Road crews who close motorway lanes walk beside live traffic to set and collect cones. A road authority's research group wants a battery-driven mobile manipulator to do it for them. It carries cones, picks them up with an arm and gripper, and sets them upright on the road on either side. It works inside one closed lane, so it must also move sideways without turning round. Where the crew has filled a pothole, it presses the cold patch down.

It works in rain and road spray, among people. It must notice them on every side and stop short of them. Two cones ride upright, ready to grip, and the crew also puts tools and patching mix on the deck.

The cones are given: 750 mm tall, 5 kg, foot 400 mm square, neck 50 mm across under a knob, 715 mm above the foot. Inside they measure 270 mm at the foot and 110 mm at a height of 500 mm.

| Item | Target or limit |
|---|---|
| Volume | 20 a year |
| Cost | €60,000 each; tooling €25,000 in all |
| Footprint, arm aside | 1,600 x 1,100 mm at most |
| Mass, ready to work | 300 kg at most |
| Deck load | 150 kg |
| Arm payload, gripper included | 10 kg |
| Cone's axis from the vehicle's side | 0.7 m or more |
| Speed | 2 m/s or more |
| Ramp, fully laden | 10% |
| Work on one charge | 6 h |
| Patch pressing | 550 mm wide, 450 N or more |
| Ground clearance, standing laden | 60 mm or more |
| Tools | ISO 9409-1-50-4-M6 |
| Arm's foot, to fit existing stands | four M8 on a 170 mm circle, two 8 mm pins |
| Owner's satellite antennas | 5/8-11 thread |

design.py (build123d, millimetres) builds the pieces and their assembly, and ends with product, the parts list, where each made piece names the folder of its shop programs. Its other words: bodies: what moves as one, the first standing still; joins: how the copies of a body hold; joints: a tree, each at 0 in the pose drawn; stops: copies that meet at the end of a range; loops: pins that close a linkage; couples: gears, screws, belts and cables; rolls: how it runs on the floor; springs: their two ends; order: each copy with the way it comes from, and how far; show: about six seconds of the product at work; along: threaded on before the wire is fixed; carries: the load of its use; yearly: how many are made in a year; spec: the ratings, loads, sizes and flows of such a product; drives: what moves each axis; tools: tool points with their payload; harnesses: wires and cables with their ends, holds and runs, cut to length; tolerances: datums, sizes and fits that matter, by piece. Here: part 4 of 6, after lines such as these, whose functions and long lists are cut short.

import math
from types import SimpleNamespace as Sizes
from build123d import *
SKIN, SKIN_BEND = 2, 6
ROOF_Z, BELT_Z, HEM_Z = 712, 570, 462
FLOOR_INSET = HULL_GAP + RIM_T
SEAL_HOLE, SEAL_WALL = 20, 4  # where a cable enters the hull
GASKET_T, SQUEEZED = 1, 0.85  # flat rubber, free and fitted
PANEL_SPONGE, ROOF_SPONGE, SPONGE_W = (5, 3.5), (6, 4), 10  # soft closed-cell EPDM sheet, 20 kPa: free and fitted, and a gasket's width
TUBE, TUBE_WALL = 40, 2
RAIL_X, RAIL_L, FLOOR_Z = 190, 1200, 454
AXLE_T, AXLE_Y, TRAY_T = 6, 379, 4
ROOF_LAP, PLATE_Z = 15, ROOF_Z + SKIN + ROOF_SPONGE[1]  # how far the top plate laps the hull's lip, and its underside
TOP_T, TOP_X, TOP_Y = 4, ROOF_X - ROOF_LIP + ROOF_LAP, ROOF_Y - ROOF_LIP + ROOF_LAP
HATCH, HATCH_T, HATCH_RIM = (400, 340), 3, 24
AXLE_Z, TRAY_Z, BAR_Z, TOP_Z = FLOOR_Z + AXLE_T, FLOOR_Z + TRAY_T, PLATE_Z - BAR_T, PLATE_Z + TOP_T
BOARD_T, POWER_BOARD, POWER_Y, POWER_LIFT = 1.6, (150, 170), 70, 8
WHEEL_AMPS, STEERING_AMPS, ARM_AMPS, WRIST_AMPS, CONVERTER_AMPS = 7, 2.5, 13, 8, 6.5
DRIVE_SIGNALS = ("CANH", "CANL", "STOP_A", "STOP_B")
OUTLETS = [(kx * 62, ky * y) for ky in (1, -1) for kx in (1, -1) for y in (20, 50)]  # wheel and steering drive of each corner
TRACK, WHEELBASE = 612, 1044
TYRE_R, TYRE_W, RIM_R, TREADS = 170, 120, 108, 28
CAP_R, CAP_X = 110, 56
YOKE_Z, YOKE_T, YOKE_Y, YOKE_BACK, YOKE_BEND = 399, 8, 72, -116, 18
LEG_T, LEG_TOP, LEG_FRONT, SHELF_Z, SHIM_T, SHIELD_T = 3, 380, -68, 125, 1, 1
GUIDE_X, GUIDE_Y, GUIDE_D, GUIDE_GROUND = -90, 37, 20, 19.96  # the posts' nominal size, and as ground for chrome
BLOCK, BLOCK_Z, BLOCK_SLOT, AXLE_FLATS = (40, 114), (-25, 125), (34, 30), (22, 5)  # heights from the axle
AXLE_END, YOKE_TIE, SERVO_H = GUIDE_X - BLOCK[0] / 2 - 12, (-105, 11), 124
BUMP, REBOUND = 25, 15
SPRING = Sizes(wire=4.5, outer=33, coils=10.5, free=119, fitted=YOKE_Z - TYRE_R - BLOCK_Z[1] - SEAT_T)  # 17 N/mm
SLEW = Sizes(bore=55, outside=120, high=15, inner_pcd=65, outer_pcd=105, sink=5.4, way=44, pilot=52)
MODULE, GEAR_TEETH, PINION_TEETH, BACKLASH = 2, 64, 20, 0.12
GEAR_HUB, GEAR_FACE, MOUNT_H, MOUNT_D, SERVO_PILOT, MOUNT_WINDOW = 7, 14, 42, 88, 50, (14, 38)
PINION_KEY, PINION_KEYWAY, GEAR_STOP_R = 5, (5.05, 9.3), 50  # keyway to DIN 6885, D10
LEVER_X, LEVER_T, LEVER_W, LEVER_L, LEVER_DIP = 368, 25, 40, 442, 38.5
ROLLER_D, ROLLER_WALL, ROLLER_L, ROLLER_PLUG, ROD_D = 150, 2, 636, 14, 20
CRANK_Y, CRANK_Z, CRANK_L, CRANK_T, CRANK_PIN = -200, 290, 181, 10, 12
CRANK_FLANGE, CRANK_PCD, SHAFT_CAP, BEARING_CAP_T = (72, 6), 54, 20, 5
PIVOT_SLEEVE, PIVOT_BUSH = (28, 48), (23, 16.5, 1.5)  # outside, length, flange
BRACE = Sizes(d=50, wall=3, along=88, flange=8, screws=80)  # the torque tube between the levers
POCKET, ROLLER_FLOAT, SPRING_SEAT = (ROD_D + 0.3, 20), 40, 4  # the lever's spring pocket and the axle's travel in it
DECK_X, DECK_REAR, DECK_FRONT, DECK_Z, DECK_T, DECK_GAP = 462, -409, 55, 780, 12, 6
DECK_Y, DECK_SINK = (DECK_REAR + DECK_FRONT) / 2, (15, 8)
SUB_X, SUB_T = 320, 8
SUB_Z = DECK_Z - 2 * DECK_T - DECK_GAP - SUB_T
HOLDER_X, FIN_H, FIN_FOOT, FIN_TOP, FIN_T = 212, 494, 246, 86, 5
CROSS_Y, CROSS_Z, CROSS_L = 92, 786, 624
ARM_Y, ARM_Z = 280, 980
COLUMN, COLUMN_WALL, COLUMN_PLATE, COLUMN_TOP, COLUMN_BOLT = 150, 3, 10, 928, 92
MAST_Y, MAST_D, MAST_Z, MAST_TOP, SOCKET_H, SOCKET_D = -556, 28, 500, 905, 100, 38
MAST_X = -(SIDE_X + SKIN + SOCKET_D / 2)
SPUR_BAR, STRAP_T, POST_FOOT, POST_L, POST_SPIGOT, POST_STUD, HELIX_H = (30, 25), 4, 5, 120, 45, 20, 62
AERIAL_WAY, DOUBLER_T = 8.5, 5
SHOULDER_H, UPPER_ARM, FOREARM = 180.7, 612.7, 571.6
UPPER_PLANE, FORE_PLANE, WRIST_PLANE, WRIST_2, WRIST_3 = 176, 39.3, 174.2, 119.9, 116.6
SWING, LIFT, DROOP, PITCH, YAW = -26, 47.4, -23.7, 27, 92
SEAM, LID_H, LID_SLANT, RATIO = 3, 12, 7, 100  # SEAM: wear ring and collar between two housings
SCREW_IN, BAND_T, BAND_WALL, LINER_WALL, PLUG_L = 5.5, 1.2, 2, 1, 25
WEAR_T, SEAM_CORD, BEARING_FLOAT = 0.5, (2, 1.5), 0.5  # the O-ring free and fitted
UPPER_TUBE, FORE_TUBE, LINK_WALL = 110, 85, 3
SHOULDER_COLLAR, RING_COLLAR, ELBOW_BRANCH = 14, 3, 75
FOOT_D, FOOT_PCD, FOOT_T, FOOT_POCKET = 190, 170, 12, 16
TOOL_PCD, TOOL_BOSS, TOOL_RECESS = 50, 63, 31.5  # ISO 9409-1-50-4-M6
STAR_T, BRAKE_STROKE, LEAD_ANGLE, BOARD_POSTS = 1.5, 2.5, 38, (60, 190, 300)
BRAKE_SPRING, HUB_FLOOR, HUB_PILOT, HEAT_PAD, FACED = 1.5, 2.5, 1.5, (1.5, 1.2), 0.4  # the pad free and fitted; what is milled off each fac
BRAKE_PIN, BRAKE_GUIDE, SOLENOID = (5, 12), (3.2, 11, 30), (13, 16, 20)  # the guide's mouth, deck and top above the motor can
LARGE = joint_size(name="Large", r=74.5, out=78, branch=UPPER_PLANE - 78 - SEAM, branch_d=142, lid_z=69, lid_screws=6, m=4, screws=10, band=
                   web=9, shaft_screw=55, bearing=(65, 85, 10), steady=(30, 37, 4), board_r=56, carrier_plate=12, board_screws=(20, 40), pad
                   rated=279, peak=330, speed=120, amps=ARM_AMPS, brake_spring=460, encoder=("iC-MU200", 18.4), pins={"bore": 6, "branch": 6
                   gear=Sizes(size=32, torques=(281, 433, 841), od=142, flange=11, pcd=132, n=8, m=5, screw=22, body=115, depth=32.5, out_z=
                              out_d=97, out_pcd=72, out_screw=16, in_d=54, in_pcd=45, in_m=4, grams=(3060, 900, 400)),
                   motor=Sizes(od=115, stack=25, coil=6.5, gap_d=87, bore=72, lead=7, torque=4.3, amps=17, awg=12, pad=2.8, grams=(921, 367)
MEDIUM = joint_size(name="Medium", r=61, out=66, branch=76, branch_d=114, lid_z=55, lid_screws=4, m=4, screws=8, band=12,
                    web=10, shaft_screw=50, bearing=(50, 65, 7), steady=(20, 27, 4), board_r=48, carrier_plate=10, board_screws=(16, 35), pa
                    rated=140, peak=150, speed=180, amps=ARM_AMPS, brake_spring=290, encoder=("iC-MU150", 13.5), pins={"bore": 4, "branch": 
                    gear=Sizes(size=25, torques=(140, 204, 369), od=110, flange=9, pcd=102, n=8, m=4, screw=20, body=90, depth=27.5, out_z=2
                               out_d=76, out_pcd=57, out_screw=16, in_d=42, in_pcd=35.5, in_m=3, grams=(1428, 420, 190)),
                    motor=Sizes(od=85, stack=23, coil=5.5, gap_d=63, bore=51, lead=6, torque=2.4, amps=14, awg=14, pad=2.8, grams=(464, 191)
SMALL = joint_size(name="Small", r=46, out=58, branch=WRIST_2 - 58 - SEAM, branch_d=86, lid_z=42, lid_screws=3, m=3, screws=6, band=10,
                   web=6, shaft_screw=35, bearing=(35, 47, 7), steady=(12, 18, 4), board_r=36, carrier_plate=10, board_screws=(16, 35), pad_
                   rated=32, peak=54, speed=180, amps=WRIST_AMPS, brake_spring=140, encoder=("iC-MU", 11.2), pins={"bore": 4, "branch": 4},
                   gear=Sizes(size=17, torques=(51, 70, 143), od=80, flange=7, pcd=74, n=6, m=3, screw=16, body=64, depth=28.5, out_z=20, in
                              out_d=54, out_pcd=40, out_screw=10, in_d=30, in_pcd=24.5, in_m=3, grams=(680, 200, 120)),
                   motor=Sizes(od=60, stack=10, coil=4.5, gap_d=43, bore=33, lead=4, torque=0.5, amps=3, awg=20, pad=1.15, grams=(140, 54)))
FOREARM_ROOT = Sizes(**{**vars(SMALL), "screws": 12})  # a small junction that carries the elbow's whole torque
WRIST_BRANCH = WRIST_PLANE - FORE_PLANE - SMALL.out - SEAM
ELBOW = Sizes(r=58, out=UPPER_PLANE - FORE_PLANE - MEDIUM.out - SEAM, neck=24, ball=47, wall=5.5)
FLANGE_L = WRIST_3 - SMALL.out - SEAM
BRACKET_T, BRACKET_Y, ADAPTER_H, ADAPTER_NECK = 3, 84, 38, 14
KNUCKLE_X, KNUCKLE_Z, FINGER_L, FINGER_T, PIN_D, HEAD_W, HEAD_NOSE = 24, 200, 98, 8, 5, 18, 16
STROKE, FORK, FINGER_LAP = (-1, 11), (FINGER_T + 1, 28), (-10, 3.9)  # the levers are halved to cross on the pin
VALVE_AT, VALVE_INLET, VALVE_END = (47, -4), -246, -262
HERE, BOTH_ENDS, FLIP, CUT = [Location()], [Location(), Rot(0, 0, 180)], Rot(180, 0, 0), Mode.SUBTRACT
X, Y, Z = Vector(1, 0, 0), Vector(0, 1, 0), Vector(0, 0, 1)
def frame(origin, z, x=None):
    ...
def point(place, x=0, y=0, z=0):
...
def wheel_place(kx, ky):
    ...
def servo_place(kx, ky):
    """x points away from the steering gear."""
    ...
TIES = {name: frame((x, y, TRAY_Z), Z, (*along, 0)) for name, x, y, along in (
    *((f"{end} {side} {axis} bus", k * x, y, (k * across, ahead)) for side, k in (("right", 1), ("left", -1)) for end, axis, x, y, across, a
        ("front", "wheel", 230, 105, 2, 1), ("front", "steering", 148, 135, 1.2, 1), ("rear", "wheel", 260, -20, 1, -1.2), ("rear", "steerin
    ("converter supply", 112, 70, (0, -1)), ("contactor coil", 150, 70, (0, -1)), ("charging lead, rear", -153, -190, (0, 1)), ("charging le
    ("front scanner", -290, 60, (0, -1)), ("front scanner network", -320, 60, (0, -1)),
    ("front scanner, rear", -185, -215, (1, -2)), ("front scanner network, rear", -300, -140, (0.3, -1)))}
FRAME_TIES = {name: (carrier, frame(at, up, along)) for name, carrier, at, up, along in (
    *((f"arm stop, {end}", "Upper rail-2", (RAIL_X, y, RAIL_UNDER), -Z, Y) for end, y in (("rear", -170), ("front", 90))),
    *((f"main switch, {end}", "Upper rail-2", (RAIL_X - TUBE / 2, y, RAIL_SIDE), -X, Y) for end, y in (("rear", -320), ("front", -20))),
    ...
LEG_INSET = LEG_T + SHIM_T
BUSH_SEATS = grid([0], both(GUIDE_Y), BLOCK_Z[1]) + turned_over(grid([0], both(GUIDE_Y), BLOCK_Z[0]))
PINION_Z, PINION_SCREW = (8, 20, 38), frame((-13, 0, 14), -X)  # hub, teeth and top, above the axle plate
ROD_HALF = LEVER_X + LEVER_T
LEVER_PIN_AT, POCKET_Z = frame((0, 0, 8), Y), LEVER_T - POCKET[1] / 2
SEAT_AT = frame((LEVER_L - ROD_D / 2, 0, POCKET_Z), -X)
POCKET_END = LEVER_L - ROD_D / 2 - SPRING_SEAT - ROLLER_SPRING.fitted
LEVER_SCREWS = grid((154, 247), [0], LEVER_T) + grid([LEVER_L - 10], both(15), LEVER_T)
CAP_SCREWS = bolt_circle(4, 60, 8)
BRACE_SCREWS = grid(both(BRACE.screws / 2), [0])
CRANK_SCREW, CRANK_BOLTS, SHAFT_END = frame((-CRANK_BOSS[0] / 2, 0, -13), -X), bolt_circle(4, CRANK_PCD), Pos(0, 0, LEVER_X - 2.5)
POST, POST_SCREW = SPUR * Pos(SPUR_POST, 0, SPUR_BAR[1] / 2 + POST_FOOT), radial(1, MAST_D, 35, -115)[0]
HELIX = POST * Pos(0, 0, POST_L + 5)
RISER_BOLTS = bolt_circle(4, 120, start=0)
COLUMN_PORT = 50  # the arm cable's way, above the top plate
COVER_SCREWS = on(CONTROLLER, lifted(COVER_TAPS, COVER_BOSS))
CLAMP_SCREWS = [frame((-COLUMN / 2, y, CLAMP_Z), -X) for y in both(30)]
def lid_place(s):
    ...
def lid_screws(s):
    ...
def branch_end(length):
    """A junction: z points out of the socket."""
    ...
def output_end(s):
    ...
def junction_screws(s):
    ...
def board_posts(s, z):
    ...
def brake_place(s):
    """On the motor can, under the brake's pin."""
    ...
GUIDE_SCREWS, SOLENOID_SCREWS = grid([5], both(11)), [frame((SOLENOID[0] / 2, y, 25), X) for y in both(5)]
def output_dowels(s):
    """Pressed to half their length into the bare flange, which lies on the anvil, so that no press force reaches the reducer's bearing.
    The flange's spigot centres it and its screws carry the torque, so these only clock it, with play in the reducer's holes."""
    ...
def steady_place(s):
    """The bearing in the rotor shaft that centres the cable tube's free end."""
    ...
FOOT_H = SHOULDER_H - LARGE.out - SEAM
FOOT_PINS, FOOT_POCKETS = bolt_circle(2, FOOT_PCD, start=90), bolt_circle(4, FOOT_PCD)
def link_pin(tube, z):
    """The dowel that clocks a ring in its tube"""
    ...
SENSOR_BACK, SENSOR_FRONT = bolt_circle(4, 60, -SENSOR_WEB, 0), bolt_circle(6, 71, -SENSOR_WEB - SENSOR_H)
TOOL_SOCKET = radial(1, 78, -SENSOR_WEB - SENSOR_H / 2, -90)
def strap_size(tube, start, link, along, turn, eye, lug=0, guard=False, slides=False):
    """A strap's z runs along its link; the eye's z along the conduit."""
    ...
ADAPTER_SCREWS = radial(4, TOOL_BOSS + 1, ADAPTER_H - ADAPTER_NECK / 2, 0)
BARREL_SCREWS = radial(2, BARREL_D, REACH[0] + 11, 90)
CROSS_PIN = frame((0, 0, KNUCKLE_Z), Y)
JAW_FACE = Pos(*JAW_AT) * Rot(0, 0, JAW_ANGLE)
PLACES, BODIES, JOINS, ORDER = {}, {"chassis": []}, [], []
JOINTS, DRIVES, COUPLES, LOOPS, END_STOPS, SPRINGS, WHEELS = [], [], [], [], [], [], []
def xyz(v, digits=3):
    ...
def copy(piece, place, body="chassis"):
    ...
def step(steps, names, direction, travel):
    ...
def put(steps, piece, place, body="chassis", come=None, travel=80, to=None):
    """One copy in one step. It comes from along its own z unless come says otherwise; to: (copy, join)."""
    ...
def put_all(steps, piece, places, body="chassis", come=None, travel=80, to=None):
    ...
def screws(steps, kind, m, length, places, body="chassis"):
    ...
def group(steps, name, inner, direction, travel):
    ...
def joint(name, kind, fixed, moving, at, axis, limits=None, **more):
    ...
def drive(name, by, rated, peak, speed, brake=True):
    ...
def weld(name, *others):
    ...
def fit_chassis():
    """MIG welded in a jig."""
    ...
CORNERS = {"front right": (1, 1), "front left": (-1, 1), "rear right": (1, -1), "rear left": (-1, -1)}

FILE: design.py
def fit_wheel_module(corner, kx, ky):
    base, servo = wheel_place(kx, ky), servo_place(kx, ky) * Pos(0, 0, AXLE_Z)
    fork, slider, wheel, pinion = (f"{corner} {part}" for part in ("fork", "slider", "wheel", "pinion"))
    seat, out = base * Pos(0, 0, AXLE_Z), X * kx
    gear_top = SLEW.high + GEAR_HUB + GEAR_FACE
    put_all(ORDER, "Dowel 5x12", lifted(on(seat, SLEW_PINS) + on(servo, SERVO_PINS), -AXLE_T), travel=20, to=(f"Axle plate-{1 if ky > 0 else 2}", "press"))
    step(ORDER, [copy("Steering bearing outer ring", seat), copy("Steering bearing inner ring", seat, fork)], Z, 40)
    screws(ORDER, "Cap", 5, 16, on(seat, bolt_circle(8, SLEW.outer_pcd, SLEW.high - SLEW.sink)))
    gear = put(ORDER, "Steering gear", seat * Pos(0, 0, SLEW.high), fork)
    screws(ORDER, "Cap", 5, 30, on(seat, bolt_circle(4, SLEW.inner_pcd, gear_top, 0)), fork)
    screws(ORDER, "Cap", 8, 12, [seat * Pos(GEAR_STOP_R, 0, gear_top)], fork)  # past the range its head meets the servo mount, which saves the wheel's cable
    bench = []
    motor = step(bench, [copy("Steering servo", servo * Pos(0, 0, MOUNT_H)), copy("Steering servo shaft", servo * Rot(0, 0, 180 / PINION_TEETH), pinion)], Z, 0)
    teeth = put(bench, "Steering pinion", servo * Rot(0, 0, 180 / PINION_TEETH), pinion, -Z, 40)
    screws(bench, "Set", 5, 6, [servo * Rot(0, 0, 180 / PINION_TEETH) * PINION_SCREW], pinion)
    put(ORDER, "Servo mount", servo)
    group(ORDER, f"{corner} servo", bench, Z, 60)
    screws(ORDER, "Cap", 5, 55, on(servo, lifted(SERVO_SCREWS, MOUNT_H + 8)))

    bench = []
    leg = put(bench, "Leg", base, fork)
    put_all(bench, "Weld nut M8", on(base, turned_over(lifted(CHEEK_SCREWS, -LEG_INSET))), fork, travel=20, to=(leg, "weld"))
    inner = []
    carriage = put(inner, "Axle block", base * Pos(GUIDE_X, 0, TYRE_R), slider)
    seats, strut = on(base * Pos(GUIDE_X, 0, TYRE_R), BUSH_SEATS), base * Pos(GUIDE_X, 0)
    put_all(inner, "Guide bush", seats, slider, to=(carriage, "glue"))
    put_all(inner, "Guide wiper", seats, slider, to=(carriage, "press"))
    damper, _, bump = step(inner, [copy("Damper", strut, slider), copy("Damper rod", strut, fork), copy("Bump buffer", strut, fork)], Z, 120)
    put_all(inner, "Guide post", on(base, GUIDES), fork, travel=200)
    put_all(inner, "Spring washer", on(base, lifted(GUIDES, TYRE_R + BLOCK_Z[1])), slider, travel=130)
    coils = on(base, lifted(GUIDES, YOKE_Z - SPRING.fitted))
    for spring, place in zip(put_all(inner, "Wheel spring", coils, fork, travel=130), coils):
        SPRINGS.append({"copy": spring, "from": [slider, xyz(place.position)], "to": [fork, xyz(point(place, z=SPRING.fitted))]})
    buffers = put_all(inner, "Rebound buffer", on(base, lifted(GUIDES, SHELF_Z)), fork, -Z, 20)
    group(bench, f"{corner} guides", inner, out, 80)
    screws(bench, "Button", 8, 20, on(base, turned_over(lifted(GUIDES, SHELF_Z - LEG_T))), fork)
    put(bench, "Yoke", base, fork, travel=120)
    screws(bench, "Button", 8, 25, on(base, lifted(GUIDES, YOKE_Z + YOKE_T)), fork)
    screws(bench, "Button", 6, 16, [strut * Pos(0, 0, YOKE_Z + YOKE_T)], fork)
    put_all(bench, "Leg shim", [base * frame((0, y, 0), -Y, X) for y in (YOKE_Y, SHIM_T - YOKE_Y)], fork, -out)
    screws(bench, "Button", 8, 20, on(base, lifted(CHEEK_SCREWS, YOKE_T)), fork)
    put(bench, "Leg shield", base, fork, out)
    screws(bench, "Button", 4, 6, on(base, lifted(SHIELD_SCREWS, SHIELD_T)), fork)
    hub = put(bench, "Steering hub", base, fork)
    put(bench, "Hub grommet", base, fork, -Z, 30, (hub, "glue"))
    put(bench, "Hub seal", base, fork, Z, 30, (hub, "glue"))
    group(ORDER, f"{corner} carrier", bench, -Z, 100)
    screws(ORDER, "Cap", 5, 70, on(base, turned_over(bolt_circle(4, SLEW.inner_pcd, YOKE_Z))), fork)

    axle, bench = base * frame((0, 0, TYRE_R), X, Y), []
    stator, rotor, tyre = step(bench, [copy("Hub motor stator", axle, slider), copy("Hub motor rotor", axle, wheel), copy("Tyre", axle, wheel)], out, 0)
    put(bench, "Hub cap", axle * Pos(0, 0, CAP_X), wheel, travel=30)
    screws(bench, "Button", 5, 10, on(axle, bolt_circle(3, 50, CAP_X + SKIN)), wheel)
    group(ORDER, f"{corner} hub", bench, out, 200)
    back = axle * Pos(0, 0, GUIDE_X - BLOCK[0] / 2) * FLIP
    put(ORDER, "Axle washer", back, slider, travel=30)
    put(ORDER, "Axle nut", back * Pos(0, 0, 3), slider, travel=30)

    joint(f"{corner} steering", "hinge", "chassis", fork, seat.position, Z, both(100))
    joint(f"{corner} pinion", "hinge", "chassis", pinion, point(servo, z=MOUNT_H), Z)
    joint(f"{corner} suspension", "slide", fork, slider, point(base, GUIDE_X, 0, TYRE_R), Z, (-REBOUND, BUMP))
    joint(f"{corner} wheel", "hinge", slider, wheel, axle.position, -X)
    COUPLES.append({"follows": f"{corner} pinion", "drive": f"{corner} steering", "ratio": -GEAR_TEETH / PINION_TEETH, "between": [teeth, gear]})
    END_STOPS.extend({"joint": f"{corner} suspension", "at": at, "between": pair} for at, pair in ((BUMP, [damper, bump]), (-REBOUND, [carriage, buffers[0]])))
    drive(f"{corner} steering", motor, 36, 90, 120)
    drive(f"{corner} wheel", [stator, rotor], 30, 60, 843)
    WHEELS.append([f"{corner} wheel", tyre])


ROLLER_PRESS = ((-22, 0), (-30, 12.5), (-36, 17), (-42, 19))  # the crank's turn from where the drum meets the road, and how far the springs give
ROLLER_DOWN = ROLLER_PRESS[-1][0]


def fit_roller():
    sides, bench = [ROLLER_ARM, ROLLER_ARM * FLIP], []
    hubs = [side * Pos(LEVER_L, 0) for side in sides]
    drum = put(bench, "Roller drum", hubs[0], "roller")
    ends = put_all(bench, "Roller end", lifted(hubs, ROLLER_L / 2), "roller", to=(drum, "glue"))
    axle = put(bench, "Roller axle", hubs[0], "roller axle", travel=800)
    for face, end in zip(lifted(hubs, ROLLER_L / 2), ends):
        seat = face * Pos(0, 0, -4)
        outer, _ = step(bench, [copy("Roller bearing outer ring", seat, "roller"), copy("Roller bearing inner ring", seat, "roller axle")], way(face), 90)
        JOINS.append([outer, end, "press"])
        put(bench, "Bearing cap", face, "roller")
        screws(bench, "Cap", 4, 12, on(face, lifted(CAP_SCREWS, BEARING_CAP_T)), "roller")
        put(bench, "Roller spacer", face * Pos(0, 0, 8), "roller axle")
    gearing, throw, crank = [], [], CRANK * Pos(0, 0, LEVER_X - 2 - CRANK_T)
    motor = step(gearing, [copy("Lift motor", LIFT_MOTOR), copy("Lift motor shaft", CRANK, "crank")], X, 0)
    arm = put(throw, "Crank", crank, "crank")
    put(throw, "Crank boss", crank, "crank", -X)
    screws(throw, "Cap", 6, 16, on(crank, lifted(CRANK_BOLTS, CRANK_T)), "crank")
    put(throw, "Crank pin", crank * Pos(CRANK_L, 0), "crank", to=(arm, "press"))
    group(gearing, "crank", throw, X, 40)
    screws(gearing, "Set", 5, 8, [crank * CRANK_SCREW], "crank")
    put(gearing, "Shaft cap", crank * Pos(0, 0, CRANK_T), "crank", travel=20)
    screws(gearing, "Button", 6, 30, [crank * Pos(0, 0, CRANK_T + SHAFT_CAP)], "crank")
    group(ORDER, "roller lift", gearing, X, 200)
    screws(ORDER, "Cap", 6, 16, on(LIFT_MOTOR, turned_over(lifted(LIFT_SCREWS, -AXLE_T))))
    for k, x in enumerate(both(RAIL_X), 1):
        put_all(ORDER, "Pivot bush", lifted(on(ROLLER_ARM * Pos(0, 0, x), [Location(), FLIP]), PIVOT_SLEEVE[1] / 2), travel=25, to=(f"Pivot sleeve-{k}", "press"))
    put(ORDER, "Pivot rod", ROLLER_ARM, "roller arms", travel=800)
    put_all(ORDER, "Pivot spacer", sides, "roller arms", travel=200)
    faces = lifted(sides, LEVER_X)
    levers = [put(ORDER, "Roller lever", faces[0], "roller arms")]
    group(ORDER, "roller", bench, -X, 800)
    levers.append(put(ORDER, "Roller lever", faces[1], "roller arms"))
    brace, seats = [], [face * Pos(BRACE.along, 0) for face in faces]
    tube = put(brace, "Torque tube", ROLLER_ARM * Pos(BRACE.along, 0), "roller arms")
    put_all(brace, "Torque flange", seats, "roller arms", travel=20, to=(tube, "weld"))
    group(ORDER, "torque tube", brace, -Z, 100)
    screws(ORDER, "Cap", 8, 20, [seat * screw for seat in seats for screw in turned_over(lifted(BRACE_SCREWS, -BRACE.flange))], "roller arms")
    for face, lever in zip(faces, levers):
        put(ORDER, "Lever pin", face * LEVER_PIN_AT * Pos(0, 0, -LEVER_W / 2), "roller arms", travel=50, to=(lever, "press"))
        seat = face * SEAT_AT
        ORDER.append({"put": [copy("Spring seat", seat, "roller axle")], "path": [xyz(way(seat) * 11), xyz(way(face) * 30)]})
        spring = put(ORDER, "Roller spring", seat * Pos(0, 0, SPRING_SEAT), "roller arms", way(face), 30)
        SPRINGS.append({"copy": spring, "from": ["roller axle", xyz(point(seat, z=SPRING_SEAT))], "to": ["roller arms", xyz(point(face, POCKET_END, 0, POCKET_Z))]})
        put(ORDER, "Lever cover", face * Pos(0, 0, LEVER_T), "roller arms", travel=20)
        screws(ORDER, "Cap", 4, 8, on(face, lifted(LEVER_SCREWS, SKIN)), "roller arms")
    put_all(ORDER, "Large washer", lifted(sides, ROD_HALF), "roller arms", travel=20)
    screws(ORDER, "Button", 6, 10, lifted(sides, ROD_HALF + 2), "roller arms")
    joint("roller lift", "hinge", "chassis", "crank", crank.position, X, (ROLLER_DOWN, 0))
    joint("roller arms", "hinge", "chassis", "roller arms", point(ROLLER_ARM, z=RAIL_X), X)
    joint("roller float", "slide", "roller arms", "roller axle", hubs[0].position, way(ROLLER_ARM, -1, 0, 0), (0, ROLLER_FLOAT))
    joint("roller", "hinge", "roller axle", "roller", hubs[0].position, X)
    END_STOPS.extend({"joint": "roller float", "at": at, "between": [axle, levers[0]]} for at in (0, ROLLER_FLOAT))
    LOOPS.append({"between": ["roller arms", "crank"], "type": "slot", "at": xyz(point(ROLLER_ARM, PIN_ALONG, 0, LEVER_X + 6)), "axis": xyz(X), "along": xyz(way(ROLLER_ARM, 1, 0, 0), 6)})
    drive("roller lift", motor, 50, 80, 20)


def fit_electrics():
    bench = []
    for k, place in enumerate(BOTH_ENDS, 1):
        put(ORDER, "Tray seal", place, come=way(place, 0, -1, 0), travel=10, to=(f"Axle plate-{k}", "glue"))
    tray = put(bench, "Electronics tray", Pos(0, 0, FLOOR_Z))
    put_all(bench, "Tray rim", lifted(BOTH_ENDS, FLOOR_Z), to=(tray, "weld"))
    put_all(bench, "Battery seal", BATTERY_WAYS, travel=20)
    put(bench, "Cable seal", LIFT_WAY, travel=20)
    put_all(bench, "Tie mount", list(TIES.values()), travel=20, to=(tray, "glue"))
    for name, places in BOX_PLACES.items():
        steps = ORDER if name == "Panel module" else bench
        put_all(steps, name, places)
        screws(steps, "Cap", 4, 8, [place * foot for place in places for foot in lifted(box_feet(name), 3)])
    board = Pos(0, POWER_Y, TRAY_Z)
    put_all(bench, "Board spacer", on(board, POWER_SCREWS), travel=20)
    put(bench, "Power board", board * Pos(0, 0, POWER_LIFT))
    screws(bench, "Cap", 3, 16, on(board, lifted(POWER_SCREWS, POWER_LIFT + BOARD_T)))
    ORDER.extend([{"group": "electronics", "steps": bench}, {"put": ["@electronics"], "path": [[0, 0, 20], [800, 0, 0]]}])
    ORDER.append({"put": [copy("Button screw M5x16", place) for place in lifted(TRAY_SCREWS, TRAY_Z)], "path": [[0, 0, 100], [700, 0, 0]]})
    put(ORDER, "Floor seal", Location(), travel=300, to=("Axle rim-1", "glue"))
    put_all(ORDER, "Drain", turned_over(lifted(TRAY_DRAINS + [turn * AXLE_DRAIN for turn in BOTH_ENDS], FLOOR_Z)), travel=15)
    for k, place in enumerate(LUGS, 1):
        put(ORDER, "Lug pad", place, travel=10, to=(f"Hull lug-{k}", "glue"))


def fit_hull():
    """TIG welded along its seams, dressed and coated."""
    bench, turn = [], Rot(0, 0, 180)
    rear = put(bench, "Rear nose", Location())
    shoulders = [put(bench, "Shoulder panel", place, come=way(place, 1, 0, 1), to=(rear, "weld")) for place in (Location(), turn)]
    front = put(bench, "Front nose", turn, come=Y)
    weld(front, *shoulders)
    for piece, place, shoulder in zip(("Right skirt", "Left skirt"), (Location(), turn), shoulders):
        skirt = put(bench, piece, place, come=way(place, 1, 0, 0))
        weld(skirt, shoulder, front, rear)
        put(bench, "Sill", place, come=-Z, to=(skirt, "weld"))
    for nose, place in zip((rear, front), BOTH_ENDS):
        put_all(bench, "Clinch nut M4", on(place * PANEL, turned_over(lifted(PANEL_SCREWS, -SKIN))), travel=10, to=(nose, "press"))
    put_all(bench, "Clinch nut M4", turned_over(TRIM_SCREWS), travel=10, to=(rear, "press"))
    put(bench, "Roof trim", Location(), travel=20)
    screws(bench, "Button", 4, 8, lifted(TRIM_SCREWS, 2 * SKIN))
    put_all(bench, "Clinch nut M5", turned_over(STRAP_SCREWS["rear"] + STRAP_SCREWS["front"]), travel=10, to=("Right skirt-1", "press"))
    put_all(bench, "Clinch nut M5", on(turn, turned_over(STRAP_SCREWS["rear"])), travel=10, to=("Left skirt-1", "press"))
    for skirt, places in (("Right skirt-1", GRIPS[:2]), ("Left skirt-1", GRIPS[2:])):
        put_all(bench, "Side grip", places, travel=30, to=(skirt, "glue"))
    for grip, seals in zip(GRIPS, (["Cable seal"] * 2, ["Blind seal", "Aerial seal"], ["Blind seal", "Aerial seal"], ["Cable seal"] * 2)):
        for piece, hole in zip(seals, GRIP_HOLES):
            put(bench, piece, grip * hole, travel=30)
    put_all(bench, "Light strip", LIGHTS, travel=20, to=(rear, "glue"))
    put_all(bench, "Hole plug", NOSE_PLUGS, travel=20, to=(rear, "snap"))
    put_all(bench, "Stop legend", STOPS, travel=20)
    put_all(bench, "Stop button", STOPS)
    put_all(bench, "Ring nut M22", turned_over(lifted(STOPS, -SKIN)), travel=50)
    socket_bench = []
    socket = put(socket_bench, "Mast socket", Pos(MAST_X, MAST_Y, MAST_Z))
    put(socket_bench, "Mast collar", Pos(MAST_X, MAST_Y, BELT_Z - 12), come=-Z, to=(socket, "glue"))
    group(bench, "mast socket", socket_bench, -X, 80)
    put(bench, "Mast doubler", Location(), come=X, travel=20)
    screws(bench, "Button", 6, 16, lifted(MAST_SCREWS, DOUBLER_T))
    for carrier, place in FRAME_TIES.values():
        put(bench if "skirt" in carrier else ORDER, "Tie mount", place, travel=10, to=(carrier, "glue"))
    group(ORDER, "hull", bench, Z, 300)
    for seats in (lifted(ROOF_SCREWS, SKIN), lifted(LUGS, FLOOR_INSET + SKIN)):
        put_all(ORDER, "Washer M6", seats, travel=10)
        screws(ORDER, "Button", 6, 16, lifted(seats, 1.6))

    for nose, place in zip((rear, front), BOTH_ENDS):
        put(ORDER, "Panel gasket", place * PANEL, travel=20, to=(nose, "glue"))
        put_all(ORDER, "Panel spacer", on(place * PANEL, PANEL_SCREWS), travel=20)
    cover_bench, bench = [], []
    for steps, piece, place in ((cover_bench, "Front cover", turn * PANEL_BACK), (bench, "Control panel", PANEL_BACK)):
        cover = put(steps, piece, place)
        put(steps, "Panel frame", place, come=-way(place), travel=20, to=(cover, "glue"))
    group(ORDER, "front cover", cover_bench, way(turn * PANEL), 60)
    for name, (hole, places) in PANEL_PARTS.items():
        put_all(bench, name, on(FACE, places), travel=30)
        put_all(bench, f"Ring nut M{round(hole)}", on(PANEL_BACK, turned_over(places)), travel=30)
    group(ORDER, "control panel", bench, way(PANEL), 60)
    screws(ORDER, "Button", 4, 10, on(FACE, PANEL_SCREWS))
    screws(ORDER, "Button", 4, 10, on(turn * FACE, PANEL_SCREWS))

    mast = put(ORDER, "Mast", Pos(MAST_X, MAST_Y), to=(socket, "glue"))
    put(ORDER, "Antenna stud", Pos(MAST_X, MAST_Y, MAST_TOP), to=(mast, "glue"))
    step(ORDER, [copy(piece, Pos(MAST_X, MAST_Y, MAST_TOP + 5)) for piece in ("Antenna base", "Antenna radome")], Z, 30)

    for name, corner in zip(("rear", "front"), BOTH_ENDS):  # opposite corners, to see all round
        bench, head = [], corner * SCANNER
        put(bench, "Scanner bracket", corner)
        put(bench, "Scanner guard", head)
        bench.append({"put": [copy(piece, head) for piece in ("Scanner", "Scanner optics")], "path": [xyz(-Z * 5), xyz(way(head) * 100)]})
        screws(bench, "Countersunk", 4, 12, on(head * Pos(0, 0, -STRAP_T), turned_over(GUARD_SCREWS)))
        group(ORDER, f"{name} scanner", bench, (way(corner, 1, 0, 0) + way(head)).normalized(), 60)
        screws(ORDER, "Button", 5, 10, on(corner, lifted(STRAP_SCREWS["rear"], SKIN + STRAP_T)))
    bench = []
    strap = put(bench, "Spur plate", Location())
    put(bench, "Spur", SPUR, come=X, to=(strap, "weld"))
    put(bench, "Post foot", POST)
    post = put(bench, "Front post", POST)
    screws(bench, "Cap", 4, 8, [POST * POST_SCREW])
    put(bench, "Antenna stud", POST * Pos(0, 0, POST_L), to=(post, "glue"))
    group(ORDER, "front post", bench, X, 60)
    screws(ORDER, "Button", 5, 10, lifted(STRAP_SCREWS["front"], SKIN + STRAP_T))
    put(ORDER, "Heading antenna", HELIX, travel=30)


def fit_roof():
    put(ORDER, "Roof seal", Pos(0, 0, ROOF_Z + SKIN), travel=20, to=("Shoulder panel-1", "glue"))
    top = put(ORDER, "Top plate", Location())
    screws(ORDER, "Button", 6, 12, lifted(TOP_SCREWS, TOP_T))
    put(ORDER, "Hatch gasket", HATCH_PLACE, travel=20)
    put(ORDER, "Hatch", HATCH_PLACE * Pos(0, 0, SQUEEZED), travel=20)
    screws(ORDER, "Button", 4, 8, on(HATCH_PLACE, lifted(HATCH_SCREWS, SQUEEZED + HATCH_T)))
    bench, axis = [], Pos(0, ARM_Y)
    foot = put(bench, "Column foot", axis * Pos(0, 0, TOP_Z))
    column = put(bench, "Column", axis * Pos(0, 0, TOP_Z), to=(foot, "weld"))
    put(bench, "Column head", axis * Pos(0, 0, COLUMN_TOP), to=(column, "weld"))
    group(ORDER, "pedestal", bench, Z, 60)
    screws(ORDER, "Cap", 8, 25, lifted(COLUMN_BOLTS, TOP_T + COLUMN_PLATE))
    put(ORDER, "Tool seal", TOOL_WAY, travel=20)
    put(ORDER, "Cable seal", COMPRESSOR_WAY, travel=20)
    put(ORDER, "Grommet", frame((COLUMN / 2 - COLUMN_WALL, ARM_Y, TOP_Z + COLUMN_PORT), X), travel=20)
    riser = put(ORDER, "Riser", axis * Pos(0, 0, COLUMN_TOP))
    screws(ORDER, "Cap", 8, 25, on(axis, lifted(RISER_BOLTS, COLUMN_TOP + 14)))
    put_all(ORDER, "Foot pin", on(axis, lifted(FOOT_PINS, ARM_Z - 10)), to=(riser, "press"))
    put(ORDER, "Foot", axis * Pos(0, 0, ARM_Z))
    screws(ORDER, "Cap", 8, 25, on(axis, bolt_circle(4, FOOT_PCD, ARM_Z + FOOT_T)))
    put(ORDER, "Controller seal", CONTROLLER * Pos(0, 0, -ROOF_SPONGE[1]), travel=20, to=(top, "glue"))
    put_all(ORDER, "Controller spacer", CONTROLLER_SEATS, travel=20)
    for piece, place in (("Arm controller", CONTROLLER), ("Compressor", COMPRESSOR), ("Air manifold", MANIFOLD)):
        put(ORDER, piece, place)
    screws(ORDER, "Button", 6, 20, lifted(CONTROLLER_SEATS, ROOF_SPONGE[1] + 3))
    screws(ORDER, "Button", 6, 16, lifted(AIR_SEATS, 3))
    put(ORDER, "Conduit foot", axis * Pos(0, 0, TOP_Z), come=-X)
    screws(ORDER, "Button", 5, 12, on(axis * Pos(0, 0, TOP_Z), lifted(CLAMP_SCREWS, 6)))


def heading(above_level):
    return way(Rot(0, 0, SWING) * Rot(above_level, 0, 0), 0, 1, 0)


ACROSS, UPPER, FORE, AXIS_5 = way(Rot(0, 0, SWING), 1, 0, 0), heading(LIFT), heading(DROOP), heading(PITCH)
AXIS_6 = ACROSS.rotate(Axis((0, 0, 0), AXIS_5), YAW)
SHOULDER_AT = Vector(0, ARM_Y, ARM_Z + SHOULDER_H)
ELBOW_AT = SHOULDER_AT + UPPER * UPPER_ARM
WRIST_AT = ELBOW_AT + FORE * FOREARM
HAND_AT = WRIST_AT + ACROSS * WRIST_PLANE + AXIS_5 * WRIST_2
ELBOW_PLACE = frame(ELBOW_AT + ACROSS * FORE_PLANE, -ACROSS, FORE)
TOOL = frame(HAND_AT + AXIS_6 * WRIST_3, AXIS_6, AXIS_5.cross(AXIS_6))
SENSOR = TOOL * Pos(0, 0, -FLANGE_L) * Rot(0, 180, 0)

# The elbow's drive turns 360 each way like the others; its range is the 160 that the links leave free
ARM = [Sizes(name=name, size=size, housing=housing, place=place, body=body, other=other, limits=(round(-swing - pose), round(swing - pose)))
       for name, size, housing, place, body, other, swing, pose in (
           ("base", LARGE, "Large housing", frame(SHOULDER_AT, Z, ACROSS), "shoulder", "chassis", 360, SWING),
           ("shoulder", LARGE, "Large housing", frame(SHOULDER_AT + ACROSS * UPPER_PLANE, ACROSS, UPPER), "upper arm", "shoulder", 360, LIFT),
           ("elbow", MEDIUM, "Medium housing", frame(ELBOW_AT + ACROSS * UPPER_PLANE, ACROSS, -UPPER), "upper arm", "forearm", 160, DROOP - LIFT),
           ("wrist 1", SMALL, "Small housing", frame(WRIST_AT + ACROSS * FORE_PLANE, -ACROSS, -FORE), "forearm", "wrist link 1", 360, PITCH - DROOP),
           ("wrist 2", SMALL, "Long small housing", frame(WRIST_AT + ACROSS * WRIST_PLANE, -AXIS_5, -ACROSS), "wrist link 1", "wrist link 2", 360, YAW),
           ("wrist 3", SMALL, "Small housing", frame(HAND_AT, -AXIS_6, -AXIS_5), "wrist link 2", "hand", 360, 0))]
SOCKETS = [Pos(0, ARM_Y, ARM_Z + FOOT_H), ARM[0].place * branch_end(LARGE.branch), ELBOW_PLACE * Pos(0, 0, -ELBOW.out) * FLIP,
           ARM[4].place * branch_end(WRIST_BRANCH), ARM[5].place * branch_end(SMALL.branch), SENSOR]  # what takes each joint's output


def build_joint(j, socket):
    """One joint on the bench, without its lid."""
    s, g, place, up = j.size, j.size.gear, j.place, way(j.place)
    output, rotor, pin = socket * output_end(s).inverse(), f"{j.name} rotor", f"{j.name} brake pin"
    named = lambda piece: f"{s.name} {piece}"
    shaft_bench, bench, flange_bench = [], [], []
    shaft = put(shaft_bench, named("rotor shaft"), place, rotor)
    magnets = put(shaft_bench, named("rotor"), place, rotor, -up, to=(shaft, "glue"))
    race, steady = step(shaft_bench, [copy(named("steady outer ring"), place * steady_place(s), rotor), copy(named("steady inner ring"), output * steady_place(s), j.other)], up, 20)
    flange = put(flange_bench, named("output flange"), output, j.other)
    put_all(flange_bench, f"Dowel {g.m}x{s.dowel}", on(output, lifted(output_dowels(s), -s.dowel / 2)), j.other, up, 20, (flange, "press"))
    j.tube = put(flange_bench, named("cable tube"), output, j.other, travel=30, to=(flange, "glue"))
    put(flange_bench, named("seam O-ring"), output * Pos(0, 0, -s.out - WEAR_T - SEAM_CORD[1] / 2), j.other, travel=130, to=(flange, "press"))  # stretched over the flange's collar
    put(flange_bench, named("wear ring"), output * Pos(0, 0, -s.out - WEAR_T), j.other, travel=130)

    can = put(bench, named("motor can"), place, j.body)
    seat = place * Pos(0, 0, s.bearing_z)
    outer, inner = step(bench, [copy(named("bearing outer ring"), seat, j.body), copy(named("bearing inner ring"), seat, rotor)], -up, 100)
    j.stator = put(bench, named("stator"), place, j.body, -up, 100, (can, "glue"))
    group(bench, f"{j.name} rotor", shaft_bench, -up, 100)
    _, spline, generator = step(bench, [copy(named("reducer"), place, j.body), copy(named("reducer output"), output, j.other), copy(named("wave generator"), place, rotor)], -up, 60)
    JOINS.extend([[outer, can, "glue"], [inner, shaft, "press"], [race, shaft, "press"], [steady, j.tube, "glue"]])
    _, _, hub = (put(bench, named(f"brake {piece}"), place, rotor, travel=20) for piece in ("star", "spring", "hub"))
    screws(bench, "Cap", g.in_m, s.shaft_screw, on(place, bolt_circle(3, g.in_pcd, s.star + HUB_FLOOR)), rotor)
    put(bench, named("motor encoder ring"), place, rotor, travel=20, to=(hub, "glue"))
    j.shell = copy(j.housing, place, j.body)
    cartridge, bench = bench, [{"put": [j.shell]}]
    group(bench, f"{j.name} drive", cartridge, -up, 130)
    screws(bench, "Cap", g.m, g.screw, on(place, turned_over(bolt_circle(g.n, g.pcd, s.seat - g.flange))), j.body)
    group(bench, f"{j.name} output", flange_bench, -up, 140)
    screws(bench, "Cap", g.m, g.out_screw, on(output, turned_over(bolt_circle(g.n, g.out_pcd, s.face - s.web))), j.other)
    put(bench, named("output encoder ring"), output, j.other, to=(j.tube, "glue"))
    put(bench, named("cable liner"), output, j.other, travel=170, to=(j.tube, "glue"))
    put(bench, named("board carrier"), place * Pos(0, 0, s.can_top), j.body)
    put(bench, named("heat pad"), place * Pos(0, 0, s.can_top + s.carrier), j.body)
    put_all(bench, "Board shim", on(place, board_posts(s, s.can_top + s.carrier)), j.body)
    j.board = put(bench, named("joint board"), place * Pos(0, 0, s.board_z), j.body)
    posts = on(place, board_posts(s, s.board_z + BOARD_T))
    screws(bench, "Cap", 3, s.board_screws[0], posts[:1], j.body)
    put_all(bench, "Bridge spacer", posts[1:], j.body)
    j.bridge = put(bench, named("tie bridge"), place * Pos(0, 0, s.tie_z), j.body)
    screws(bench, "Cap", 3, s.board_screws[1], on(place, board_posts(s, s.tie_z)[1:]), j.body)
    brake, brake_bench = place * brake_place(s), []
    j.solenoid, plunger = step(brake_bench, [copy("Brake solenoid", brake, j.body), copy("Brake plunger", brake, pin)], up, 0)
    put(brake_bench, "Brake pin", brake, pin, -up, 20)
    put(brake_bench, "Brake guide", brake, j.body, -up, 40)
    screws(brake_bench, "Cap", 2.5, 5, on(brake, lifted(SOLENOID_SCREWS, 3)), j.body)  # tightened with the pin in its bore, which lines the plunger up
    group(bench, f"{j.name} brake", brake_bench, up, 80)
    screws(bench, "Cap", 2.5, 16, on(brake, lifted(GUIDE_SCREWS, BRAKE_GUIDE[1])), j.body)

    carries_housing = s is LARGE
    axis = up if s is not SMALL else -up
    joint(j.name, "hinge", *((j.other, j.body) if carries_housing else (j.body, j.other)), point(place, z=s.seat), axis, j.limits)
    joint(f"{j.name} rotor", "hinge", j.body, rotor, point(place, z=s.bearing_z), axis)
    joint(f"{j.name} brake", "slide", j.body, pin, point(brake, z=BRAKE_GUIDE[1]), -up, (0, BRAKE_STROKE))
    COUPLES.append({"follows": f"{j.name} rotor", "drive": j.name, "ratio": RATIO if carries_housing else -RATIO, "between": [generator, spline], "unit": True})
    END_STOPS.extend({"joint": f"{j.name} brake", "at": at, "between": [plunger, j.solenoid]} for at in (0, BRAKE_STROKE))
    drive(j.name, [j.stator, magnets], s.rated, s.peak, s.speed)
    drive(f"{j.name} brake", [j.solenoid, plunger], 0.1, 1.5, 100, False)  # at full stroke: on its holding power, and on the pulse that pulls it in
    return bench


def close_junction(s, socket, body):
    screws(ORDER, "Countersunk", s.m, 3 * s.m if s.m > 3 else 10, on(socket, junction_screws(s)), body)
    ORDER.append({"put": [copy(f"{s.name} flat ring", socket, body)], "in_place": "wound"})  # a closed ring, parked on the branch and stretched over the screws


def fit_link(tube, d, straps, body, near, far):
    """near, far: ring, its joint size, the socket that takes it, its collar."""
    bench = []
    shaft = put(bench, tube, near[2] * Pos(0, 0, near[3]), body)
    for piece in straps:
        put(bench, piece, STRAPS[piece].place, body, way(near[2]), 450, (shaft, "clamp"))
        screw = STRAPS[piece].place * STRAPS[piece].screw
        screws(bench, "Cap", 4, 20, [screw], body)
        put(bench, "Lock nut M4", screw * Pos(0, 0, -14) * FLIP, body, travel=10)
    for piece, _, socket, collar in (near, far):
        ring = put(bench, piece, socket, body, -way(socket), to=(shaft, "glue"))
        put(bench, "Dowel 3x8", socket * link_pin(d, collar + PLUG_L / 2) * Pos(0, 0, -8), body, travel=15, to=(ring, "press"))
    group(ORDER, f"{body} tube", bench, way(near[2]), 40)
    close_junction(near[1], near[2], body)


STRAPS = {"Conduit guide": strap_size(UPPER_TUBE, ARM[1].place.position, UPPER, 172, -35, Pos(90, 0), 75, True),
          "High conduit strap": strap_size(FORE_TUBE, ELBOW_PLACE.position, FORE, 222, -15, frame((100, 0, 80), (-0.3, -0.7, 0.8))),
          "Low conduit strap": strap_size(FORE_TUBE, ELBOW_PLACE.position, FORE, 338, -76, frame((85, 0, 70), (0.3, -0.9, 0.8)), slides=True)}


def fit_arm():
    tips = {2: ARM[2].place * branch_end(MEDIUM.branch), 3: ARM[3].place * branch_end(SMALL.branch)}
    for k, (j, socket) in enumerate(zip(ARM, SOCKETS)):
        bench = build_joint(j, socket)
        if k == 2:
            fit_link("Upper arm tube", UPPER_TUBE, ["Conduit guide"], j.body, ("Shoulder ring", LARGE, ARM[1].place * branch_end(LARGE.branch), SHOULDER_COLLAR), ("Elbow ring", MEDIUM, tips[2], RING_COLLAR))
        if k == 3:
            put(ORDER, "Elbow", ELBOW_PLACE, "forearm", travel=40)
            close_junction(MEDIUM, SOCKETS[2], "forearm")
            fit_link("Forearm tube", FORE_TUBE, ["High conduit strap", "Low conduit strap"], j.body, ("Forearm root ring", FOREARM_ROOT, ELBOW_PLACE * branch_end(ELBOW_BRANCH), RING_COLLAR), ("Forearm ring", SMALL, tips[3], RING_COLLAR))
        mating = socket if k < 2 else tips.get(k, SOCKETS[k - 1])
        group(ORDER, f"{j.name} joint", bench, way(mating) * (1 if k < 2 else -1), 40)
        close_junction(j.size, mating, j.other if k < 2 else j.body)
    bench = []
    put(bench, "Sensor housing", SENSOR, "hand")
    put(bench, "Force sensor", SENSOR, "hand", AXIS_6)
    screws(bench, "Button", 4, 10, on(SENSOR, lifted(SENSOR_BACK, 4)), "hand")
    put(bench, "Tool socket", SENSOR * TOOL_SOCKET[0], "hand", travel=20)
    put(bench, "Tool flange", TOOL, "hand")
    screws(bench, "Countersunk", 3, 12, on(TOOL, bolt_circle(6, 71, -6.5)), "hand")
    group(ORDER, "sensing flange", bench, AXIS_6, 40)
    close_junction(SMALL, SENSOR, "hand")
    for j in ARM:
        rim = j.place * lid_place(j.size)
        lid = rim * Pos(0, 0, SQUEEZED)
        put(ORDER, f"{j.size.name} lid gasket", rim, j.body, travel=40)
        put(ORDER, f"{j.size.name} lid", lid, j.body, travel=40)
        screws(ORDER, "Button", 3, 10, on(lid, lifted(lid_screws(j.size), 4)), j.body)


def fit_tool():
    bench, grip = [], TOOL * GRIPPER
    along = way(grip)
    adapter = put(bench, "Tool adapter", TOOL, "hand")
    put(bench, "Tool pin", TOOL * Pos(0, TOOL_PCD / 2, -5), "hand", -AXIS_6, to=(adapter, "press"))
    plate_bench = []
    put(plate_bench, "Camera bracket", TOOL, "hand")
    put(plate_bench, "Depth camera", TOOL * CAMERA, "hand")
    holder_bench = []
    holder = put(holder_bench, "Conduit end", TOOL * END_BLOCK, "hand")
    put_all(holder_bench, "Insert M3", on(TOOL * END_BLOCK, turned_over(END_SCREWS)), "hand", travel=10, to=(holder, "press"))
    group(plate_bench, "conduit end", holder_bench, way(TOOL * END_BLOCK), 40)
    for place, holes in ((CAMERA, CAMERA_SCREWS), (END_BLOCK, END_SCREWS)):
        screws(plate_bench, "Button", 3, 8, on(TOOL * place, turned_over(lifted(holes, -BRACKET_T))), "hand")
    group(bench, "camera", plate_bench, -AXIS_6, 30)
    group(ORDER, "tool mount", bench, AXIS_6, 90)
    screws(ORDER, "Cap", 6, 25, on(TOOL, bolt_circle(4, TOOL_PCD, 15)), "hand")

    bench, ram = [], []
    cylinder = step(ram, [copy("Air cylinder", grip, "hand"), copy("Piston rod", grip, "push rod")], along, 0)
    push = put(ram, "Push rod", grip, "push rod", travel=30)
    put(ram, "Valve nipple", grip * Pos(*VALVE_AT), "hand", -along, 20)
    put(ram, "Tool valve", grip * Pos(*VALVE_AT), "hand", -along, 20)
    put(ram, "Non-return valve", grip * Pos(*VALVE_AT), "hand", -along, 20)
    put(bench, "Gripper body", TOOL, "hand")
    tube = put(bench, "Reach tube", grip, "hand", travel=120)
    group(bench, "ram", ram, -along, 320)
    screws(bench, "Button", 5, 16, on(grip, lifted(BARREL_SCREWS, -1)), "hand")
    put(bench, "Finger head", grip, "hand", to=(tube, "glue"))
    for side, turn in (("upper", 0), ("lower", 180)):
        finger, name = grip * Rot(0, 0, turn) * frame((KNUCKLE_X, FINGER_T / 2, KNUCKLE_Z), -Y, X), f"{side} finger"
        jaw_bench, middle = [], finger * Pos(0, 0, FINGER_T / 2)
        blade = put(jaw_bench, "Finger", finger, name)
        put(jaw_bench, "Jaw pad", middle * JAW_FACE * frame((0, 0, 0), -X, Z), name, travel=20, to=(blade, "glue"))
        group(bench, name, jaw_bench, along, 40)
        screws(bench, "Button", 5, 25, [middle * Pos(0, 0, HEAD_W / 2)], "hand")
        put(bench, "Lock nut M5", middle * Pos(0, 0, -HEAD_W / 2) * FLIP, "hand", travel=15)
        joint(name, "hinge", "hand", name, middle.position, -way(finger))
        LOOPS.append({"between": [name, "push rod"], "type": "slot", "at": xyz(point(finger, -KNUCKLE_X, 0, FINGER_LAP[1] / 2)), "axis": xyz(way(finger), 6), "along": xyz(way(finger, 1, 0, 0), 6)})
    put(bench, "Cross pin", grip * CROSS_PIN * Pos(0, 0, -9), "push rod", travel=40, to=(push, "press"))
    group(ORDER, "gripper", bench, AXIS_6, 20)
    screws(ORDER, "Button", 4, 12, on(TOOL, lifted(ADAPTER_SCREWS, 4)), "hand")
    joint("grip", "slide", "hand", "push rod", grip.position, along, STROKE)
    END_STOPS.extend({"joint": "grip", "at": at, "between": cylinder} for at in STROKE)
    drive("grip", cylinder, 420, 650, 50, False)  # closing, at 4 and 6 bar; a spring of 50 N opens it


def fit_deck():
    put_all(ORDER, "Deck post", lifted(DECK_POSTS, TOP_T))
    put(ORDER, "Sub plate", Pos(0, 0, SUB_Z))
    put(ORDER, "Deck frame", Pos(0, 0, SUB_Z + SUB_T))
    frame_top = SUB_Z + SUB_T + DECK_T
    screws(ORDER, "Countersunk", 8, 60, lifted(DECK_POSTS, frame_top - PLATE_Z))
    put_all(ORDER, "Rail post", lifted(CROSS_POSTS, SUB_Z + SUB_T))
    rail = frame((0, CROSS_Y, CROSS_Z + TUBE / 2), X, Y)
    tube = put(ORDER, "Cross rail", rail, come=Z)
    screws(ORDER, "Cap", 6, 45, lifted(CROSS_POSTS, CROSS_Z + TUBE_WALL))
    put_all(ORDER, "Tube plug", lifted([rail, rail * FLIP], CROSS_L / 2), travel=20, to=(tube, "press"))
    put_all(ORDER, "Deck pad", lifted(DECK_SCREWS, frame_top))
    bench = []
    deck = put(bench, "Deck plate", Pos(0, 0, DECK_Z - DECK_T))
    for x in both(HOLDER_X):
        lower = put(bench, "Cross fin", frame((x, DECK_Y, DECK_Z), -Y, X), come=Z, to=(deck, "weld"))
        weld(put(bench, "Long fin", frame((x, DECK_Y, DECK_Z), X, Y), come=Z, travel=FIN_H + 10), deck, lower)
    put_all(bench, "Tack weld", TACKS, travel=20, to=(deck, "weld"))
    put_all(bench, "Handle", lifted(HANDLES, DECK_Z))
    screws(bench, "Cap", 6, 20, [handle * screw for handle in lifted(HANDLES, DECK_Z + 8) for screw in HANDLE_SCREWS])
    group(ORDER, "deck", bench, Z, 60)
    screws(ORDER, "Cap", 8, 20, lifted(DECK_SCREWS, DECK_Z - DECK_SINK[1]))


fit_chassis()
for corner_name, corner_signs in CORNERS.items():
    fit_wheel_module(corner_name, *corner_signs)
fit_roller()
fit_electrics()
fit_hull()
fit_roof()
fit_arm()
ORDER.append({"put": [copy("Controller cover", Location())], "path": [[0, 0, 155], [260, 0, 0]]})
screws(ORDER, "Button", 4, 20, COVER_SCREWS)
fit_tool()
fit_deck()
put(ORDER, "Battery", BATTERY_PLACE, come=-X, travel=620)  # last, so that all else is wired dead
screws(ORDER, "Button", 8, 12, turned_over(lifted(BATTERY_SCREWS, -SKIN)))


# ---------------------------------------------------------------- wiring
HARNESSES, TRAY_FITTED = [], "Button screw M5x16-1"
FREE_LENGTHS = {
    "front right wheel bus": [205, 220], "front right steering bus": [130, 200], "front right steering motor": [295], "front right wheel motor": [370, 175, 295],
    "front left wheel bus": [205, 220], "front left steering bus": [130, 200], "front left steering motor": [295], "front left wheel motor": [370, 175, 295],
    "rear right wheel bus": [245, 285], "rear right steering bus": [255, 185], "rear right steering motor": [295], "rear right wheel motor": [370, 175, 295],
    "rear left wheel bus": [245, 285], "rear left steering bus": [255, 185], "rear left steering motor": [295], "rear left wheel motor": [370, 175, 295],
    "switched supply": [385], "converter supply": [305, 335], "contactor coil": [370, 515], "CAN": [140], "router supply": [120], "computer supply": [175],
    "safety relay supply": [145], "computer network": [190], "receiver data": [320], "panel supply": [340], "panel data": [425], "lift supply": [215],
    "roller lift": [445, 95], "left stop button": [500], "right stop button": [410], "satellite aerial": [725, 305], "heading aerial": [280, 180, 350, 355, 255, 280], "radio aerial": [360],
    "charging lead": [345, 260, 385, 240], "main switch": [255, 310, 230, 285], "voltmeter": [455], "light strip 1": [225], "data port 1": [240], "selector 1": [225],
    "data port 3": [225], "data port 2": [235], "green button 1": [225], "data port 4": [225], "blue button 1": [225], "amber button 1": [225], "green button 2": [225],
    "green button 3": [225], "key switch 1": [225], "lamp 1": [245], "lamp 2": [245], "lamp 3": [245], "light strip 2": [230], "arm supply": [350], "arm stop": [240, 270, 275],
    "arm network": [390, 180, 325], "compressor supply": [405, 260, 93], "air line 1": [175], "air line 2": [235], "air line 3": [310], "regulator line": [210], "base motor U": [70],
    "base motor V": [100], "base motor W": [130], "shoulder motor U": [70], "shoulder motor V": [100], "shoulder motor W": [130], "elbow motor U": [55],
    "elbow motor V": [80], "elbow motor W": [105], "wrist 1 motor U": [40], "wrist 1 motor V": [60], "wrist 1 motor W": [70], "wrist 2 motor U": [40],
    "wrist 2 motor V": [60], "wrist 2 motor W": [72], "wrist 3 motor U": [40], "wrist 3 motor V": [60], "wrist 3 motor W": [72],
    "dress pack": [345, 310, 260, 250, 30, 390, 390, 390, 390, 390, 360, 205, 1180, 815, 1310, 155, 225, 315], "battery lead": [145, 475, 145, 430], "drive stop": [445],
    "rear scanner": [165, 150, 60, 175, 300, 215, 250, 375], "front scanner": [165, 150, 60, 175, 355, 315, 395, 215, 340, 210, 325], "base bus": [45, 520, 27],
    "shoulder bus": [32, 270, 27], "elbow bus": [32, 645, 28], "wrist 1 bus": [21, 780, 20], "wrist 2 bus": [18, 205, 20], "wrist 3 bus": [18, 195, 20],
    "sensor bus": [18, 155], "base brake": [15], "shoulder brake": [15], "elbow brake": [15], "wrist 1 brake": [15], "wrist 2 brake": [15], "wrist 3 brake": [15]}


def end(copy_name, by, place, **more):
    return {"on": copy_name, "by": by, "at": xyz(place.position), "out": xyz(way(place)), "row": xyz(way(place, 1, 0, 0)), **more}


def box_end(box, key, k=0):
    x, y, plug = BOXES[box][3][key]
    return end(f"{box}-{k + 1}", plug, BOX_PLACES[box][k] * Pos(x, y, BOXES[box][2] + 2), keyed="label")


def board_end(board, ref, **more):
    return {"board": board, "ref": ref, "keyed": "label", **more}


def hold(how, copy_name, at, along, **more):
    return {how: copy_name, "at": xyz(at), "along": xyz(along), **more}


def tie(name):
    k = [*TIES, *FRAME_TIES].index(name)
    place = PLACES["Tie mount"][k]
    return hold("tie", f"Tie mount-{k + 1}", point(place, z=8.5), way(place, 1, 0, 0))


def seal(piece, k=1):
    place = PLACES[piece][k - 1]
    return hold("by", f"{piece}-{k}", point(place, z=SEAL_WALL / 2), way(place))


def run(lengths, *stops, **more):
    """Ends and holds by name, each with the free length to the next, and the points that the fitter leads it by."""
    via = []
    for stop in stops[:-1]:
        via += [stop, next(lengths, 0)] if isinstance(stop, str) else [xyz(stop, 1)]
    return {"via": [*via, stops[-1]], **more}


def lay(name, a, via, b, after, wires=(), cables=(), insulation="silicone", **more):
    """One harness from end a to end b, by way of points and holds. wires: (net, gauge, colour, amps), pin by pin."""
    holds, stops = {}, []
    for stop in via:
        if isinstance(stop, dict):
            holds[f"h{len(holds) + 1}"] = stop
        stops.append(f"h{len(holds)}" if isinstance(stop, dict) else stop)
    HARNESSES.append({"name": name, "after": after, "ends": {"a": a, "b": b}, "holds": holds, "runs": [run(iter(FREE_LENGTHS.get(name, ())), "a", *stops, "b", **more)],
                      "wires": [[net, f"a.{pin}", f"b.{pin}", f"AWG{awg} {insulation} {colour}", amps] for pin, (net, awg, colour, amps) in enumerate(wires, 1)],
                      "cables": [{"from": "a", "to": "b", **cable} for cable in cables]})


def arch(name, a, b, top, after="@electronics", **what):
    """A short lead between two sockets that face up."""
    start, finish = Vector(a["at"]), Vector(b["at"])
    lay(name, a, [(*tuple(start + (finish - start) * k)[:2], top) for k in (0.25, 0.75)], b, after, **what)


def pair(plus, awg, amps):
    return [("GND", awg, "black", amps), (plus, awg, "red", amps)]


def bus(plus, awg, amps, data, data_awg):
    return [*pair(plus, awg, amps)[::-1], *((net, data_awg, colour, 0.05) for net, colour in zip(data, ("yellow", "green", "white", "grey")))]


def phases(awg, amps):
    return [(net, awg, colour, amps) for net, colour in zip("UVW", ("blue", "green", "yellow"))]


def signals(*nets):
    return [(net, 26, colour, 0.2) for net, colour in zip(nets, ("red", "black", "white", "grey", "violet", "brown", "orange", "blue"))]


def jacketed(kind, d, wires):
    """The wires as the cores of one cable."""
    mm2 = {16: 1.25, 17: 1.0, 18: 0.75, 20: 0.5, 24: 0.25, 26: 0.14}
    cores = [[net, str(pin), str(pin), f"{colour} {mm2[awg]} mm2", amps] for pin, (net, awg, colour, amps) in enumerate(wires, 1)]
    return [{"kind": f"{len(wires)}x{mm2[wires[-1][1]]} {kind}", "d": d, "cores": cores}]


LAN, USB, COAX = {"kind": "Cat6 patch cable, grey", "d": 4}, {"kind": "USB cable", "d": 4, "amps": 0.5}, {"kind": "RG174 coax", "d": 2.8}


def wire_corner(k, corner, kx, ky):
    at = lambda x, y, z: (kx * x, ky * y, z)
    yoke, feedback = f"Yoke-{k + 1}", signals("+5V", "0V", "S1", "S2", "S3", "BRAKE+", "BRAKE-")
    for n, (axis, amps) in enumerate((("wheel", WHEEL_AMPS), ("steering", STEERING_AMPS)), 2 * k):
        name, drive_end = f"{corner} {axis} bus", box_end("Motor drive", "bus", n)
        lay(name, board_end("Power board-1", f"J{3 + n}"), [(kx * 85, POWER_Y + OUTLETS[n][1], 515), tie(name), Vector(drive_end["at"]) + at(-8, -30, 40)],
            drive_end, "@electronics", cables=jacketed("violet twisted pair bus cable", 6.4, bus(f"DRIVE{n + 1}", 17, amps, DRIVE_SIGNALS, 24)))
    base, servo = wheel_place(kx, ky), servo_place(kx, ky) * Pos(0, 0, AXLE_Z + MOUNT_H + SERVO_H)
    lay(f"{corner} steering motor", box_end("Motor drive", "motor", 2 * k + 1), [at(245, 345, 600), at(245, 430, 665)], end(f"Steering servo-{k + 1}", "lead", servo),
        TRAY_FITTED, cables=jacketed("orange hybrid servo cable", 6.4, phases(20, 2.5) + feedback))
    lay(f"{corner} wheel motor", {**box_end("Motor drive", "motor", 2 * k), "fitted_in_place": True},
        [at(320, 355, 565), at(313, 430, 585), at(TRACK / 2, 500, 555), point(base, z=500), hold("by", f"Hub seal-{k + 1}", point(base, z=AXLE_Z + 6), Z), point(base, z=425), point(base, -28, 4, 388),
         hold("tie", yoke, point(base, *YOKE_TIE, YOKE_Z - 4.5), way(base, -1, 0, 0), after=yoke), point(base, -155, 8, 365), point(base, -168, 0, 280), point(base, -160, 0, 195)],
        end(f"Hub motor stator-{k + 1}", "lead", base * frame((AXLE_END, 0, TYRE_R), -X)), TRAY_FITTED, cables=jacketed("black hybrid robot cable", 7.5, phases(16, 8) + feedback))
